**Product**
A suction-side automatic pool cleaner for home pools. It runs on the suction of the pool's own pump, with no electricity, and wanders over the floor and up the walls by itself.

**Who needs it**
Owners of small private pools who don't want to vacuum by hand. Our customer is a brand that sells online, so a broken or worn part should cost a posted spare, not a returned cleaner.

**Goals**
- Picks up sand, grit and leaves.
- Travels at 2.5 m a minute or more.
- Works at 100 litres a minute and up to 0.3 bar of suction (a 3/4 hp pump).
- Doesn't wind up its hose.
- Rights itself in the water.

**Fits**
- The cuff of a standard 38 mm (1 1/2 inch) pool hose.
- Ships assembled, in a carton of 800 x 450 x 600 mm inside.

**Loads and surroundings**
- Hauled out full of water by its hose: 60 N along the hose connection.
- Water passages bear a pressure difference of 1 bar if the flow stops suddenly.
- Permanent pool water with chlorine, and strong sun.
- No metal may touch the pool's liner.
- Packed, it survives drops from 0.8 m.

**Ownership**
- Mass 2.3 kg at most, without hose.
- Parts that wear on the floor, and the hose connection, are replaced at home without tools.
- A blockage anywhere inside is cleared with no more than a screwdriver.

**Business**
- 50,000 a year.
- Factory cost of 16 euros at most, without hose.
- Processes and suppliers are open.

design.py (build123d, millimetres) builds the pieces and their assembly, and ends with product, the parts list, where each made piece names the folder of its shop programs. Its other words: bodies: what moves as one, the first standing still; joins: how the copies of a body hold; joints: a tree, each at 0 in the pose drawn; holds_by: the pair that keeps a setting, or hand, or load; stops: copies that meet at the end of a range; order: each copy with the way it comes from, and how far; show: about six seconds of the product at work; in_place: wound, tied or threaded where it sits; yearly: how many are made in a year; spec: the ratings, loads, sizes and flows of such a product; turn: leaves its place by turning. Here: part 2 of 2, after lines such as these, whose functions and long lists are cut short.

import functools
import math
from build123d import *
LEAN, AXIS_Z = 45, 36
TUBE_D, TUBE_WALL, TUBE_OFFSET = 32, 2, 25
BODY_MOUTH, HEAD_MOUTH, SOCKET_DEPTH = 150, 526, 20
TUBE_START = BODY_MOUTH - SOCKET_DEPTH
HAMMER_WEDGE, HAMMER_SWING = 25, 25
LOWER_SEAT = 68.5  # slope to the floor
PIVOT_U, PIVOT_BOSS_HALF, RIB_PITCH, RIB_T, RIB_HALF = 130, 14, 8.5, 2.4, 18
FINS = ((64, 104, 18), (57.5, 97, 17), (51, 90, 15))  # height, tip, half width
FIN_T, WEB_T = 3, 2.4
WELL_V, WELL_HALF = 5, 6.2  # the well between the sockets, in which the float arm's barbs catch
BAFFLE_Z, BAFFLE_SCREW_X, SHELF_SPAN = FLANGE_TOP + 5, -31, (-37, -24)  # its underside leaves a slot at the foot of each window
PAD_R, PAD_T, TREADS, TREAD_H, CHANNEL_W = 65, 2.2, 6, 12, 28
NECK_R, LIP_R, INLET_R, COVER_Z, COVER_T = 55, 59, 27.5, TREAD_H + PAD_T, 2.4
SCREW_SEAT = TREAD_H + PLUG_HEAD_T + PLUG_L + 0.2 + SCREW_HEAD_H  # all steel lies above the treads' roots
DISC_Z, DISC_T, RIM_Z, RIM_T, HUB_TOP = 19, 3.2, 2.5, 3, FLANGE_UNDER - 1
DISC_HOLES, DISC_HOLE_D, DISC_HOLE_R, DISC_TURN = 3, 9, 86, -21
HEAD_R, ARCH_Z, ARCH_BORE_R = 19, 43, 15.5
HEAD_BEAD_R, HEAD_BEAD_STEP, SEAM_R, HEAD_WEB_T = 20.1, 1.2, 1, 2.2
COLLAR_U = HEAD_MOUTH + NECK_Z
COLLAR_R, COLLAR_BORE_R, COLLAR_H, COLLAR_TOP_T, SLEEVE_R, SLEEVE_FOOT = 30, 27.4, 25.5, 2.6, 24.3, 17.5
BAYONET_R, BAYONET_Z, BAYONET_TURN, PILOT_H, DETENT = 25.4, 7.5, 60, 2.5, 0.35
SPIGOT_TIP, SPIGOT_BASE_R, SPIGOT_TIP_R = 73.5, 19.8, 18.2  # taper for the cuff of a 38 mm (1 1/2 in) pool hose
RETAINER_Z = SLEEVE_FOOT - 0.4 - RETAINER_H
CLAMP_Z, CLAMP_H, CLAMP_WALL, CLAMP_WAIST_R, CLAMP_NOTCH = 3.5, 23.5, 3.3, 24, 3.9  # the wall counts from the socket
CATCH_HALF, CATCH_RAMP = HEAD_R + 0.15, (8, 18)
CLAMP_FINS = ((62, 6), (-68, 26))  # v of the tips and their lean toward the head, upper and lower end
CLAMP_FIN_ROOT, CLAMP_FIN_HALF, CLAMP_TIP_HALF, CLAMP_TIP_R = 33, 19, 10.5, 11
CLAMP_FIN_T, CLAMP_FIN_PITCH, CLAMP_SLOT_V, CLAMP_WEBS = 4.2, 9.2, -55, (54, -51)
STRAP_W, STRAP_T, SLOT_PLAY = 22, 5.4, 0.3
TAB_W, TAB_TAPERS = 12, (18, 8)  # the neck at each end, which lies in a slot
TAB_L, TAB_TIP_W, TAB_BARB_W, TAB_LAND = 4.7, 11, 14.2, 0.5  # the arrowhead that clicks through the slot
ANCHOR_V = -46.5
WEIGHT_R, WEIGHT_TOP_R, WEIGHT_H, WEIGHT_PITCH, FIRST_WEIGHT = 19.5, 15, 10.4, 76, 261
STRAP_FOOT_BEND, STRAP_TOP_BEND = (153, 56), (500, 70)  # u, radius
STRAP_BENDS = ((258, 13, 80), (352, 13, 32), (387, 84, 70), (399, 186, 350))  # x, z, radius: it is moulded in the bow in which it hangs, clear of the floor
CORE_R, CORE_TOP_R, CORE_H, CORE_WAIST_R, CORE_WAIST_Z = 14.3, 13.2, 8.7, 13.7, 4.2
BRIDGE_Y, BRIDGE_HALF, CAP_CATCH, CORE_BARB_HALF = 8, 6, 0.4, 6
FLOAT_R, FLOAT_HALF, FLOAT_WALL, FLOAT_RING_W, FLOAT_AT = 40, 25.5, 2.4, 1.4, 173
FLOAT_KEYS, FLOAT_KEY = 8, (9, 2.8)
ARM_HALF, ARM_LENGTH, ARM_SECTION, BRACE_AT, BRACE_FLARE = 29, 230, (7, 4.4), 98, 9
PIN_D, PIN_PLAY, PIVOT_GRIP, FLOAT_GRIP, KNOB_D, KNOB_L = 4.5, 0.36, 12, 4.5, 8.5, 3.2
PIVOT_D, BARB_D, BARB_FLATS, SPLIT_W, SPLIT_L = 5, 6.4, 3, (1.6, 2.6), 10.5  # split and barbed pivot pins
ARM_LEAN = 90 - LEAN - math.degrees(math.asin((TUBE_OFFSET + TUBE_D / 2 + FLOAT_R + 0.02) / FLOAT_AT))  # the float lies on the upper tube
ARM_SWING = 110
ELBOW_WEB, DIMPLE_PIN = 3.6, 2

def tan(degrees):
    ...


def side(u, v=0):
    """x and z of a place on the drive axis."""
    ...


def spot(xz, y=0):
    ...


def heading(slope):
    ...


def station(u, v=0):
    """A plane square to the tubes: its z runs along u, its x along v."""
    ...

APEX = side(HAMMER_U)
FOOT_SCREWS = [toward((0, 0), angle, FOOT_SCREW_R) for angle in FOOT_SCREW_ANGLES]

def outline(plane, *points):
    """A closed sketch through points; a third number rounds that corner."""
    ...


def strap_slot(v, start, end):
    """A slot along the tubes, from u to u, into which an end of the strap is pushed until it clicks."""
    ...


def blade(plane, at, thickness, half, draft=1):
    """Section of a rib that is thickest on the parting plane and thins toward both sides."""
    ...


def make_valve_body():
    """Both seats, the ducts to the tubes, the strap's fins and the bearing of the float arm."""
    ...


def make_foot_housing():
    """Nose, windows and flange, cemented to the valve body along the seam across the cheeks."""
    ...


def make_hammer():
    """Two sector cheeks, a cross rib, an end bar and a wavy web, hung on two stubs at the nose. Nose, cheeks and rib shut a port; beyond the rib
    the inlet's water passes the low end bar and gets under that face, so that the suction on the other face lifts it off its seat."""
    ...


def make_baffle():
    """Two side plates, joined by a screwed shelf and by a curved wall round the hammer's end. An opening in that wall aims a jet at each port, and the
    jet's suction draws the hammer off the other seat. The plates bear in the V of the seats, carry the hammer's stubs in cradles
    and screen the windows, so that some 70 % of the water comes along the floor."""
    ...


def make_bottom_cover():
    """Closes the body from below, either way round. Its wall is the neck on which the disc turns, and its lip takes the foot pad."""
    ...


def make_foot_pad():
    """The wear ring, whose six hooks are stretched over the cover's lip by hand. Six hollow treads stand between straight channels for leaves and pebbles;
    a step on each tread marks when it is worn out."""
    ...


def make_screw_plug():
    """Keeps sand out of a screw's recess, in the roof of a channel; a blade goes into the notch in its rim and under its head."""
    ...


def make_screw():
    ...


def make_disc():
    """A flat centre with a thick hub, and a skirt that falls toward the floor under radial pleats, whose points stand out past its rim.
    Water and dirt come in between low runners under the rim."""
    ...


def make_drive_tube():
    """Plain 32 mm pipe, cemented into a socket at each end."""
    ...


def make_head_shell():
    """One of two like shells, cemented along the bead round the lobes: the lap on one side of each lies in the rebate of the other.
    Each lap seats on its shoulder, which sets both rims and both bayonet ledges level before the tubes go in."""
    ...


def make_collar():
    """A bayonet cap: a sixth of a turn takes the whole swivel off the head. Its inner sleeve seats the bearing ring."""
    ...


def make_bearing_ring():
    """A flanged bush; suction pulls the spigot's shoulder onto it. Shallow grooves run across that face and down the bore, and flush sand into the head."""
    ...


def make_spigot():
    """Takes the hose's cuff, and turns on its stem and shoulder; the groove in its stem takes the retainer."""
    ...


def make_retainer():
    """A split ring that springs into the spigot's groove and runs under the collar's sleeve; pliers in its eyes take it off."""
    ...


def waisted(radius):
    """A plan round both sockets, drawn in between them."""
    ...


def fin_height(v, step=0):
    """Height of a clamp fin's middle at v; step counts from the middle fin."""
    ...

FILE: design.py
def clamp_slot():
    """The strap's slot, through the lowest fin only."""
    with BuildPart() as slot:
        add(strap_slot(CLAMP_SLOT_V, 0, CLAMP_H + CLAMP_FIN_PITCH))
        split(bisect_by=Plane((CLAMP_SLOT_V, 0, fin_height(CLAMP_SLOT_V, -0.5)), z_dir=(-tan(CLAMP_FINS[1][1]), 0, -1)))
    return slot.part


def clamp_bore():
    """Clears the head's beads but for four ramped flats, where the band's sides spring out over them."""
    land, mouth = CATCH_RAMP
    flats = ((CATCH_HALF, 0), (CATCH_HALF + 0.1, land), (HEAD_BEAD_R + 0.8, mouth), (HEAD_BEAD_R + 1, 2 * CLAMP_H))
    with BuildPart() as bore:
        extrude(waisted(HEAD_BEAD_R + 0.15), amount=CLAMP_H + 5, taper=-0.55)
        extrude(outline(Plane.YZ, *flats, *[(-y, z) for y, z in reversed(flats)]), amount=2 * TUBE_OFFSET, both=True, mode=Mode.INTERSECT)
    return bore.part


def make_strap_clamp():
    """A waisted band round both sockets, with three fins on a web at each end; one of the lower ones takes the strap."""
    with BuildPart() as clamp:
        extrude(waisted(HEAD_R + CLAMP_WALL + 0.2), amount=CLAMP_H)
        for (tip, _), web in zip(CLAMP_FINS, CLAMP_WEBS):
            root = math.copysign(CLAMP_FIN_ROOT, tip)
            with BuildPart():
                for step in (-1, 0, 1):
                    loft([blade(Plane.YZ.offset(v), fin_height(v, step), thickness, HEAD_R + 1) for v, thickness in ((root, CLAMP_FIN_T), (1.02 * tip, CLAMP_FIN_T - 2))], ruled=True)
                plan = outline(Plane.XY, (root, -CLAMP_FIN_HALF), (0.99 * tip, -CLAMP_TIP_HALF, CLAMP_TIP_R), (tip, 0), (0.99 * tip, CLAMP_TIP_HALF, CLAMP_TIP_R), (root, CLAMP_FIN_HALF))
                extrude(plan, amount=2 * CLAMP_H, dir=(0, 0, 1), mode=Mode.INTERSECT)
            extrude(outline(Plane.XZ, *[(v, fin_height(v, step)) for v, step in ((root, -1), (web, -1), (web, 1), (root, 1))]), amount=WEB_T / 2, both=True)
        add(clamp_bore(), mode=Mode.SUBTRACT)
        extrude(outline(Plane.XZ, (-6, CLAMP_H - CLAMP_NOTCH), (6, CLAMP_H - CLAMP_NOTCH), (14, CLAMP_H + 1), (-14, CLAMP_H + 1)), amount=TUBE_OFFSET, both=True, mode=Mode.SUBTRACT)  # the lobes stop it here
        add(clamp_slot(), mode=Mode.SUBTRACT)
    return clamp.part


ANCHOR_U = (FINS[0][0] - FIN_T / 2 - 0.1 - AXIS_Z) * math.sqrt(2) - ANCHOR_V  # u at the underside of the body's top fin
TAB_CATCH = HEAD_MOUTH + CLAMP_Z + fin_height(CLAMP_SLOT_V, -1) + 1.6  # u at the far face of the clamp's lowest fin


@functools.cache
def strap_line():
    """The strap's middle, from the fins of the body to the clamp."""
    bends = ((*side(STRAP_FOOT_BEND[0], ANCHOR_V), STRAP_FOOT_BEND[1]), *STRAP_BENDS, (*side(STRAP_TOP_BEND[0], CLAMP_SLOT_V), STRAP_TOP_BEND[1]))
    with BuildLine(Plane.XZ) as line:
        FilletPolyline(side(ANCHOR_U - 9, ANCHOR_V), *[b[:2] for b in bends], side(TAB_CATCH + 9, CLAMP_SLOT_V), radius=[b[2] for b in bends])
    return Wire(line.edges())


def on_strap(length):
    """A plane on the strap, its x along it and its z out of the face."""
    way = strap_line().tangent_at(length, PositionMode.LENGTH)
    return Plane(strap_line().position_at(length, PositionMode.LENGTH), way, way.cross(Vector(0, 1, 0)))


WEIGHTS = [on_strap(FIRST_WEIGHT + k * WEIGHT_PITCH) for k in range(3)]


def make_strap():
    """A soft band with a notch for each weight. Each end is an arrowhead, whose two barbs catch behind a slotted fin."""
    half, neck, barb, edge = STRAP_W / 2, TAB_W / 2, TAB_BARB_W / 2, STRAP_T / 2 - 0.3
    with BuildPart() as strap:
        start = on_strap(0)
        sweep(outline(Plane(start.origin, start.y_dir, start.x_dir), (0, -STRAP_T / 2), (half, -edge, 2), (half, edge, 2), (0, STRAP_T / 2), (-half, edge, 2), (-half, -edge, 2)), strap_line(), is_frenet=False)
        tabs = ((Plane(spot(side(ANCHOR_U, ANCHOR_V)), (0, 0, 1), (-1, 0, 0)), LEAN),
                (Plane(spot(side(TAB_CATCH, CLAMP_SLOT_V)), heading(LEAN + 180 + CLAMP_FINS[1][1]), heading(LEAN - 90 + CLAMP_FINS[1][1])), CLAMP_FINS[1][1]))
        for (plane, slant), taper in zip(tabs, TAB_TAPERS):
            head, land = (length * math.cos(math.radians(slant)) for length in (TAB_L, TAB_LAND))  # square to the fin
            for hand in (1, -1):
                relief = ((-head, half + 1), (-head, TAB_TIP_W / 2), (-land, barb), (0, barb), (0, neck, 0.4), (FIN_T + 1, neck), (FIN_T + 1 + taper, half + 1))
                extrude(outline(plane, *[(a, hand * b, *radius) for a, b, *radius in relief]), amount=2 * taper, both=True, mode=Mode.SUBTRACT)
            extrude(outline(plane, (-head, 0), (-head + 0.2, half + 1), (-15, half + 1), (-15, -half - 1), (-head + 0.2, -half - 1)), amount=20, both=True, mode=Mode.SUBTRACT)
        with Locations(*WEIGHTS):
            with Locations((0, BRIDGE_Y - 0.1)):
                Box(2 * BRIDGE_HALF + 0.2, STRAP_W, 2 * STRAP_T, align=(Align.CENTER, Align.MIN, Align.CENTER), mode=Mode.SUBTRACT)
    return strap.part


def make_weight_cap():
    """One of two like caps that meet round the strap; the bead inside snaps over two barbs of the core, and a blade in the seam takes it off."""
    ceiling, bead = CORE_H + 0.2, CORE_R - CAP_CATCH
    with BuildPart() as cap:
        revolve(outline(Plane.XZ, (CORE_R + 2.4, 0), (WEIGHT_R, 0), (WEIGHT_R - 0.1, 2.5, 0.6), (WEIGHT_R - 2.2, 4.1, 2), (WEIGHT_TOP_R, WEIGHT_H, 1.5), (0, WEIGHT_H), (0, ceiling), (CORE_TOP_R + 0.25, ceiling, 0.5),
                        (CORE_R + 0.15, CORE_WAIST_Z + 1.1), (CORE_R + 0.15, CORE_WAIST_Z + 0.42), (bead, CORE_WAIST_Z + 0.2), (bead, CORE_WAIST_Z - 0.5)), Axis.Z)
        Box(3 * WEIGHT_R, STRAP_W + 0.2, STRAP_T + 0.1, mode=Mode.SUBTRACT)
    return cap.part


def core_slot():
    """The strap's way into a weight's core; it narrows toward the bridge."""
    jaw = STRAP_T / 2 - 0.25
    edge = [(y, jaw + abs(y - BRIDGE_Y) * tan(1.3)) for y in (-WEIGHT_R, BRIDGE_Y, WEIGHT_R)]
    with BuildPart() as slot:
        extrude(outline(Plane.YZ, *edge, *[(y, -z) for y, z in reversed(edge)]), amount=WEIGHT_R, both=True)
        extrude(outline(Plane.XY, (-BRIDGE_HALF, BRIDGE_Y), (BRIDGE_HALF, BRIDGE_Y), (BRIDGE_HALF - 0.6, WEIGHT_R), (0.6 - BRIDGE_HALF, WEIGHT_R)), amount=STRAP_T, both=True, mode=Mode.SUBTRACT)
    return slot.part


def make_weight_core():
    """A dense slug that is pushed onto the strap from its edge and pinches it, its bridge in the notch; powder-coated because pool water reaches it."""
    half = ((CORE_WAIST_R, CORE_WAIST_Z), (CORE_TOP_R, CORE_H), (0, CORE_H))
    with BuildPart() as core:
        revolve(outline(Plane.YZ, *half, *[(r, -z) for r, z in reversed(half)]), Axis.Z)
        with BuildPart():
            revolve(outline(Plane.YZ, (CORE_TOP_R, CORE_WAIST_Z + 0.4), (CORE_R, CORE_WAIST_Z + 0.4), (CORE_R, CORE_WAIST_Z + 1), (CORE_TOP_R - 0.1, CORE_H - 0.5)), Axis.Z)
            Box(2 * WEIGHT_R, 2 * CORE_BARB_HALF, 2 * WEIGHT_H, mode=Mode.INTERSECT)
            mirror(about=Plane.XY)
        extrude(blade(Plane.YZ, 0, 2 * CORE_H - 0.02, WEIGHT_R), amount=WEIGHT_R, both=True, mode=Mode.INTERSECT)
        add(core_slot(), mode=Mode.SUBTRACT)
    return core.part


def make_float_arm():
    """A hairpin with one brace; its legs spring over the float, and their split pins click through the bearings into the well of the body."""
    inner = ARM_HALF - ARM_SECTION[1] / 2
    with BuildPart() as arm:
        with BuildLine(Plane.YZ) as loop:
            Line((-ARM_HALF, 0), (-ARM_HALF, ARM_LENGTH - ARM_HALF))
            CenterArc((0, ARM_LENGTH - ARM_HALF), ARM_HALF, 180, -180)
            Line((ARM_HALF, ARM_LENGTH - ARM_HALF), (ARM_HALF, 0))
        with BuildSketch():
            with Locations((0, -ARM_HALF)):
                SlotOverall(*ARM_SECTION)
        sweep(path=loop.wire())
        with Locations((0, 0, BRACE_AT)):
            Cylinder(PIN_D / 2, 2 * ARM_HALF, rotation=(90, 0, 0))
        for hand in (1, -1):  # the brace flares into each leg
            foot = hand * (inner + 1)
            flare = outline(Plane.YZ.shift_origin((0, 0, BRACE_AT)), (foot, -BRACE_FLARE), (foot, BRACE_FLARE), (foot - hand * 2, 2.2, 5), (foot - hand * BRACE_FLARE, 1), (foot - hand * BRACE_FLARE, -1), (foot - hand * 2, -2.2, 5))
            extrude(flare, amount=1.4, both=True)
        for hand in (1, -1):
            pin, knob, eye = Plane((0, 0, 0), (0, 0, 1), (-hand, 0, 0)), PIVOT_BOSS_HALF + 0.12, ARM_SECTION[0] / 2 + 0.1
            tip, catch = PIVOT_BOSS_HALF - PIVOT_GRIP, WELL_HALF - 0.1
            revolve(outline(pin, (0, tip), (PIVOT_D / 2 - 0.3, tip), (BARB_D / 2, catch - 0.8), (BARB_D / 2, catch), (PIVOT_D / 2, catch), (PIVOT_D / 2, knob), (KNOB_D / 2, knob + 0.2, 1), (KNOB_D / 2, knob + KNOB_L - 0.8, 1.2), (PIN_D / 2, knob + KNOB_L),
                            (PIN_D / 2, inner - 0.05), (eye, inner + 0.1, 1), (eye, inner + ARM_SECTION[1] + 0.05, 2), (0, inner + ARM_SECTION[1] + 0.05)), Axis.Y)
            root, mouth = (w / 2 for w in SPLIT_W)
            extrude(outline(pin, (-mouth, tip - 0.1), (mouth, tip - 0.1), (root, tip + SPLIT_L, 0.7), (-root, tip + SPLIT_L, 0.7)), amount=BARB_D, both=True, mode=Mode.SUBTRACT)
            revolve(outline(pin.shift_origin((0, 0, FLOAT_AT)), (0, FLOAT_HALF - FLOAT_GRIP), (PIN_D / 2, FLOAT_HALF - FLOAT_GRIP, 1), (PIN_D / 2, ARM_HALF), (0, ARM_HALF)), Axis((0, 0, FLOAT_AT), (0, 1, 0)))
        with GridLocations(BARB_FLATS + BARB_D, 0, 2, 1):  # flats let the pinched barbs pass the bore
            Box(BARB_D, 2 * WELL_HALF, 2 * BARB_D, mode=Mode.SUBTRACT)
        for hand in (1, -1):  # a dimple in each face thins the elbows
            with BuildSketch(Plane(origin=(hand * ELBOW_WEB / 2, 0, 0), x_dir=(0, 1, 0), z_dir=(hand, 0, 0))):
                with GridLocations(2 * ARM_HALF - 0.6, 0, 2, 1):
                    Circle(DIMPLE_PIN / 2)
            extrude(amount=ARM_SECTION[0], taper=-2, mode=Mode.SUBTRACT)
    return arm.part


def float_section(inset):
    r, h = FLOAT_R - inset, FLOAT_HALF - inset
    with BuildSketch(Plane.XZ) as section:
        with BuildLine():
            Spline((r, FLOAT_RING_W / 2), (0.96 * r, 0.45 * h), (0.84 * r, 0.8 * h), (0.6 * r, 0.97 * h), (0.25 * r, h), tangents=((-0.03, 1), (-1, 0)))
            Polyline((0.25 * r, h), (0, h), (0, FLOAT_RING_W / 2), (r, FLOAT_RING_W / 2))
        make_face()
    return section.sketch


def float_keys(play=0):
    """Blocks round the float's seam: the ring's keys, and their notches in the halves."""
    with BuildPart() as keys:
        with PolarLocations(FLOAT_R - 1, FLOAT_KEYS, 180 / FLOAT_KEYS):
            Box(2 * FLOAT_WALL, *[size + 2 * play for size in FLOAT_KEY])
    return keys.part


def make_float_half():
    """A dome with a blind socket for the arm's pin."""
    with BuildPart() as half:
        revolve(float_section(0), Axis.Z)
        revolve(float_section(FLOAT_WALL), Axis.Z, mode=Mode.SUBTRACT)
        floor, bore = FLOAT_HALF - FLOAT_GRIP - 0.4, (PIN_D + PIN_PLAY) / 2
        revolve(outline(Plane.XZ, (0, floor - FLOAT_WALL), (bore + FLOAT_WALL - 0.3, floor - FLOAT_WALL, 1.5), (bore + FLOAT_WALL + 1, FLOAT_HALF - 1), (0, FLOAT_HALF - 1)), Axis.Z)
        revolve(outline(Plane.XZ, (0, floor), (bore - 0.05, floor), (bore, FLOAT_HALF - 1), (bore + 2, FLOAT_HALF), (0, FLOAT_HALF)), Axis.Z, mode=Mode.SUBTRACT)
        add(float_keys(0.05), mode=Mode.SUBTRACT)
    return half.part


def make_float_ring():
    """The joint ring: its lips centre both halves and its keys clock them; they are cemented to it."""
    lip, half = FLOAT_R - FLOAT_WALL - 0.1, FLOAT_RING_W / 2
    with BuildPart() as ring:
        revolve(outline(Plane.XZ, (FLOAT_R, -half), (FLOAT_R, half), (lip, half), (lip - 0.25, half + 2.5), (lip - 1.6, half + 2.5), (lip - 1.7, 0), (lip - 1.6, -half - 2.5), (lip - 0.25, -half - 2.5), (lip, -half)), Axis.Z)
        with BuildPart():
            add(float_keys())
            Cylinder(FLOAT_R, FLOAT_HALF, mode=Mode.INTERSECT)
            Cylinder(lip - 0.8, FLOAT_HALF, mode=Mode.SUBTRACT)
    return ring.part


BLUE, PALE_BLUE, WHITE, BLACK = "#0a96d7 plastic", "#12a5dc plastic", "#efeff2 plastic", "#16181b plastic"
PIVOT = side(PIVOT_U)
ARM = Location(spot(PIVOT), (0, ARM_LEAN, 0))
FLOAT = ARM * Location((0, 0, FLOAT_AT), (90, 0, 0))
FLIP = Rot(180, 0, 0)


def moulded(name, material, finish=BLUE):
    return name, {"folder": name.lower().replace(" ", "_"), "material": material, "finish": finish}


def put(*copies, way, travel):
    return {"put": list(copies), "from": list(way), "travel": travel}


UP_TUBES, DOWN_TUBES, BELOW, UNDER_CHAMBER = heading(LEAN), heading(LEAN + 180), (0, 0, -1), heading(LOWER_SEAT + 179.5)
SLUGS = [(k + 1, (2 * k + 1, 2 * k + 2), place) for k, place in enumerate(WEIGHTS)]  # a core, its two caps and their place

# No electrics: the only supply is the pump's suction, about 100 L/min, and the pump's switch is the stop.
# The TPU is a polyether grade: 80 Shore A for disc, pad and plugs, 90 Shore A for the strap and a hard 65 Shore D for the hammer. PP and HDPE are UV-stabilised.
# Water: under the disc's rim, the pad's channels, inlet (a little by the windows), an opening of the baffle, hammer chamber, the open port, its tube, head, spigot, hose.
product = {
    "name": "Suction-side automatic pool cleaner",
    "yearly": 50000,
    "pieces": dict([
        moulded("Valve body", "ASA"), moulded("Foot housing", "ASA"), moulded("Hammer", "TPU"), moulded("Baffle", "ASA", BLACK), moulded("Bottom cover", "ASA"),
        moulded("Foot pad", "TPU"), moulded("Screw plug", "TPU"), moulded("Disc", "TPU", PALE_BLUE), moulded("Drive tube", "PVC"),
        moulded("Head shell", "ASA"), moulded("Collar", "ASA"), moulded("Bearing ring", "HDPE", WHITE),
        moulded("Spigot", "ASA", WHITE), moulded("Retainer", "ASA", WHITE), moulded("Strap clamp", "PP", WHITE),
        moulded("Strap", "TPU", WHITE), moulded("Weight cap", "PP"), moulded("Weight core", "zinc", "grey paint"),
        moulded("Float arm", "PP"), moulded("Float half", "ASA", WHITE), moulded("Float ring", "ASA"),
        ("Screw", {"bought": "TAPPING 3.5x9.5", "material": "stainless steel 316", "finish": "stainless steel"}),
    ]),
    "bodies": {
        "body": ["Valve body-1"],
        "disc": ["Disc-1"],
        "hammer": ["Hammer-1"],
        "float": ["Float arm-1", "Float half-1", "Float half-2", "Float ring-1"],
        "swivel": ["Spigot-1", "Retainer-1"],
    },
    "joins": [
        ["Valve body-1", "Foot housing-1", "glue"],
        *[[f"Drive tube-{n}", socket, "glue"] for n in (1, 2) for socket in ("Valve body-1", f"Head shell-{n}")],
        ["Head shell-1", "Head shell-2", "glue"],
        *[[piece, f"Head shell-{n}", "snap"] for n in (1, 2) for piece in ("Collar-1", "Strap clamp-1")],
        ["Retainer-1", "Spigot-1", "snap"],
        ["Foot pad-1", "Bottom cover-1", "snap"],
        *[[f"Screw plug-{n}", "Bottom cover-1", "press"] for n in (1, 2, 3, 4)],
        ["Float arm-1", "Valve body-1", "snap"],
        *[["Strap-1", piece, "snap"] for piece in ("Valve body-1", "Strap clamp-1")],
        *[[f"Weight cap-{cap}", f"Weight core-{n}", "snap"] for n, caps, _ in SLUGS for cap in caps],
        *[[f"Float half-{n}", piece, how] for n in (1, 2) for piece, how in (("Float ring-1", "glue"), ("Float arm-1", "snap"))],  # the float is free to spin on its pins
    ],
    "joints": [
        {"name": "disc", "type": "hinge", "on": "body", "moves": "disc", "at": [0, 0, DISC_Z], "axis": [0, 0, 1]},
        # Suction draws the hammer's nose into its pocket; without it, the stubs lie in the baffle's cradles
        {"name": "hammer", "type": "hinge", "on": "body", "moves": "hammer", "at": spot(APEX), "axis": [0, 1, 0], "range": [0, HAMMER_SWING], "holds_by": "load"},
        # Buoyancy swings the float
        {"name": "float", "type": "hinge", "on": "body", "moves": "float", "at": spot(PIVOT), "axis": [0, -1, 0], "range": [0, ARM_SWING], "holds_by": "load"},
        {"name": "swivel", "type": "hinge", "on": "body", "moves": "swivel", "at": spot(side(COLLAR_U + COLLAR_H)), "axis": UP_TUBES},
    ],
    "stops": [
        *[{"joint": "hammer", "at": seat, "between": ["Hammer-1", "Valve body-1"]} for seat in (0, HAMMER_SWING)],
        {"joint": "float", "at": 0, "between": ["Float ring-1", "Drive tube-1"]},
        {"joint": "float", "at": ARM_SWING, "between": ["Float arm-1", "Valve body-1"]},
    ],

    "order": [
        {"put": ["Valve body-1"]},
        put("Foot housing-1", way=DOWN_TUBES, travel=25),
        put("Hammer-1", way=UNDER_CHAMBER, travel=130),
        put("Baffle-1", way=UNDER_CHAMBER, travel=90),
        put("Screw-5", way=BELOW, travel=70),
        put("Disc-1", way=BELOW, travel=40),
        put("Bottom cover-1", way=BELOW, travel=30),
        put(*[f"Screw-{n}" for n in (1, 2, 3, 4)], way=BELOW, travel=30),
        put(*[f"Screw plug-{n}" for n in (1, 2, 3, 4)], way=BELOW, travel=10),
        put("Foot pad-1", way=BELOW, travel=30),
        {"group": "ball", "steps": [
            {"put": ["Float ring-1"]},
            put("Float half-1", way=(0, -1, 0), travel=10),
            put("Float half-2", way=(0, 1, 0), travel=10)]},
        {"group": "float", "steps": [{"put": ["Float arm-1"]}, put("@ball", way=heading(180 - ARM_LEAN), travel=50)]},
        put("@float", way=heading(LEAN + 90), travel=80),  # with its legs spread by hand
        put("Drive tube-1", "Drive tube-2", way=UP_TUBES, travel=40),
        {"group": "swivel", "steps": [
            {"put": ["Collar-1"]},
            put("Bearing ring-1", way=UP_TUBES, travel=20),
            put("Spigot-1", way=UP_TUBES, travel=30),
            put("Retainer-1", way=DOWN_TUBES, travel=30)]},
        {"group": "head", "steps": [
            {"put": ["Head shell-1"]},
            put("Head shell-2", way=heading(LEAN - 90), travel=20),
            put("Strap clamp-1", way=DOWN_TUBES, travel=45),
            {**put("@swivel", way=UP_TUBES, travel=20), "turn": {"at": spot(side(COLLAR_U)), "axis": UP_TUBES, "angle": BAYONET_TURN}}]},
        put("@head", way=UP_TUBES, travel=40),
        {**put("Strap-1", way=UP_TUBES, travel=10), "in_place": "threaded"},  # wetted, one end clicks down into the body, then the other up into the clamp
        *[put(f"Weight core-{n}", way=place.y_dir, travel=40) for n, _, place in SLUGS],  # each stays on by itself; so do the caps
        *[put(f"Weight cap-{cap}", way=way, travel=20) for _, caps, place in SLUGS for cap, way in zip(caps, (place.z_dir, -place.z_dir))],
    ],
    "show": [
        *[{"move": {"hammer": HAMMER_SWING * (beat % 2), "disc": 12 * beat, "swivel": 30 * beat}, "seconds": 0.2} for beat in range(1, 9)],
        *[{"move": {"hammer": HAMMER_SWING * (beat % 2), "disc": 96 + 12 * beat, "swivel": 240 + 15 * beat, "float": ARM_SWING * (1 - abs(beat - 10) / 10)}, "seconds": 0.22, "steady": True} for beat in range(1, 21)],
    ],
    "spec": {
        "size": [710, 400, 540],
        "grams": 2000,
        "loads": [{"on": "Spigot-1", "newtons": 60, "way": UP_TUBES}, {"in": "Drive tube-1", "bar": 1}],  # hauled out full by its hose; the jolt of a shut port
        "flows": [{"of": "water", "bar": 0.3, "in": [0, 0, COVER_Z], "out": spot(side(COLLAR_U + SPIGOT_TIP - 3)), "open": {"hammer": seat}, "bore": 24} for seat in (0, HAMMER_SWING)],
    },
}

if __name__ == "__main__":
    screw, plug, tube, shell = make_screw(), make_screw_plug(), make_drive_tube(), make_head_shell()
    core, cap, half = make_weight_core(), make_weight_cap(), make_float_half()
    head, swivel = station(HEAD_MOUTH).location, station(COLLAR_U).location
    assembly = Compound(children=[
        Location() * make_valve_body(),  # Valve body-1
        Location() * make_foot_housing(),  # Foot housing-1
        Location(spot(APEX), (0, HAMMER_WEDGE / 2 - LOWER_SEAT, 0)) * make_hammer(),  # Hammer-1
        Location() * make_baffle(),  # Baffle-1
        Location((0, 0, COVER_Z)) * make_bottom_cover(),  # Bottom cover-1
        Location() * make_foot_pad(),  # Foot pad-1
        *[Location((x, y, SCREW_SEAT)) * FLIP * screw for x, y in FOOT_SCREWS],  # Screw
        Location((BAFFLE_SCREW_X, 0, BAFFLE_Z)) * FLIP * screw,  # Screw-5
        *[Location((x, y, TREAD_H)) * plug for x, y in FOOT_SCREWS],  # Screw plug
        Rot(0, 0, DISC_TURN) * make_disc(),  # Disc-1
        *[station(TUBE_START, v).location * tube for v in (TUBE_OFFSET, -TUBE_OFFSET)],  # Drive tube
        *[head * Rot(0, 0, turn) * shell for turn in (0, 180)],  # Head shell
        head * Location((0, 0, CLAMP_Z)) * make_strap_clamp(),  # Strap clamp-1
        swivel * make_collar(),  # Collar-1
        swivel * make_bearing_ring(),  # Bearing ring-1
        swivel * make_spigot(),  # Spigot-1
        swivel * Location((0, 0, RETAINER_Z)) * make_retainer(),  # Retainer-1
        Location() * make_strap(),  # Strap-1
        *[place.location * core for place in WEIGHTS],  # Weight core
        *[place.location * face * cap for place in WEIGHTS for face in (Location(), FLIP)],  # Weight cap
        ARM * make_float_arm(),  # Float arm-1
        *[FLOAT * face * half for face in (Location(), FLIP)],  # Float half
        FLOAT * make_float_ring(),  # Float ring-1
    ])
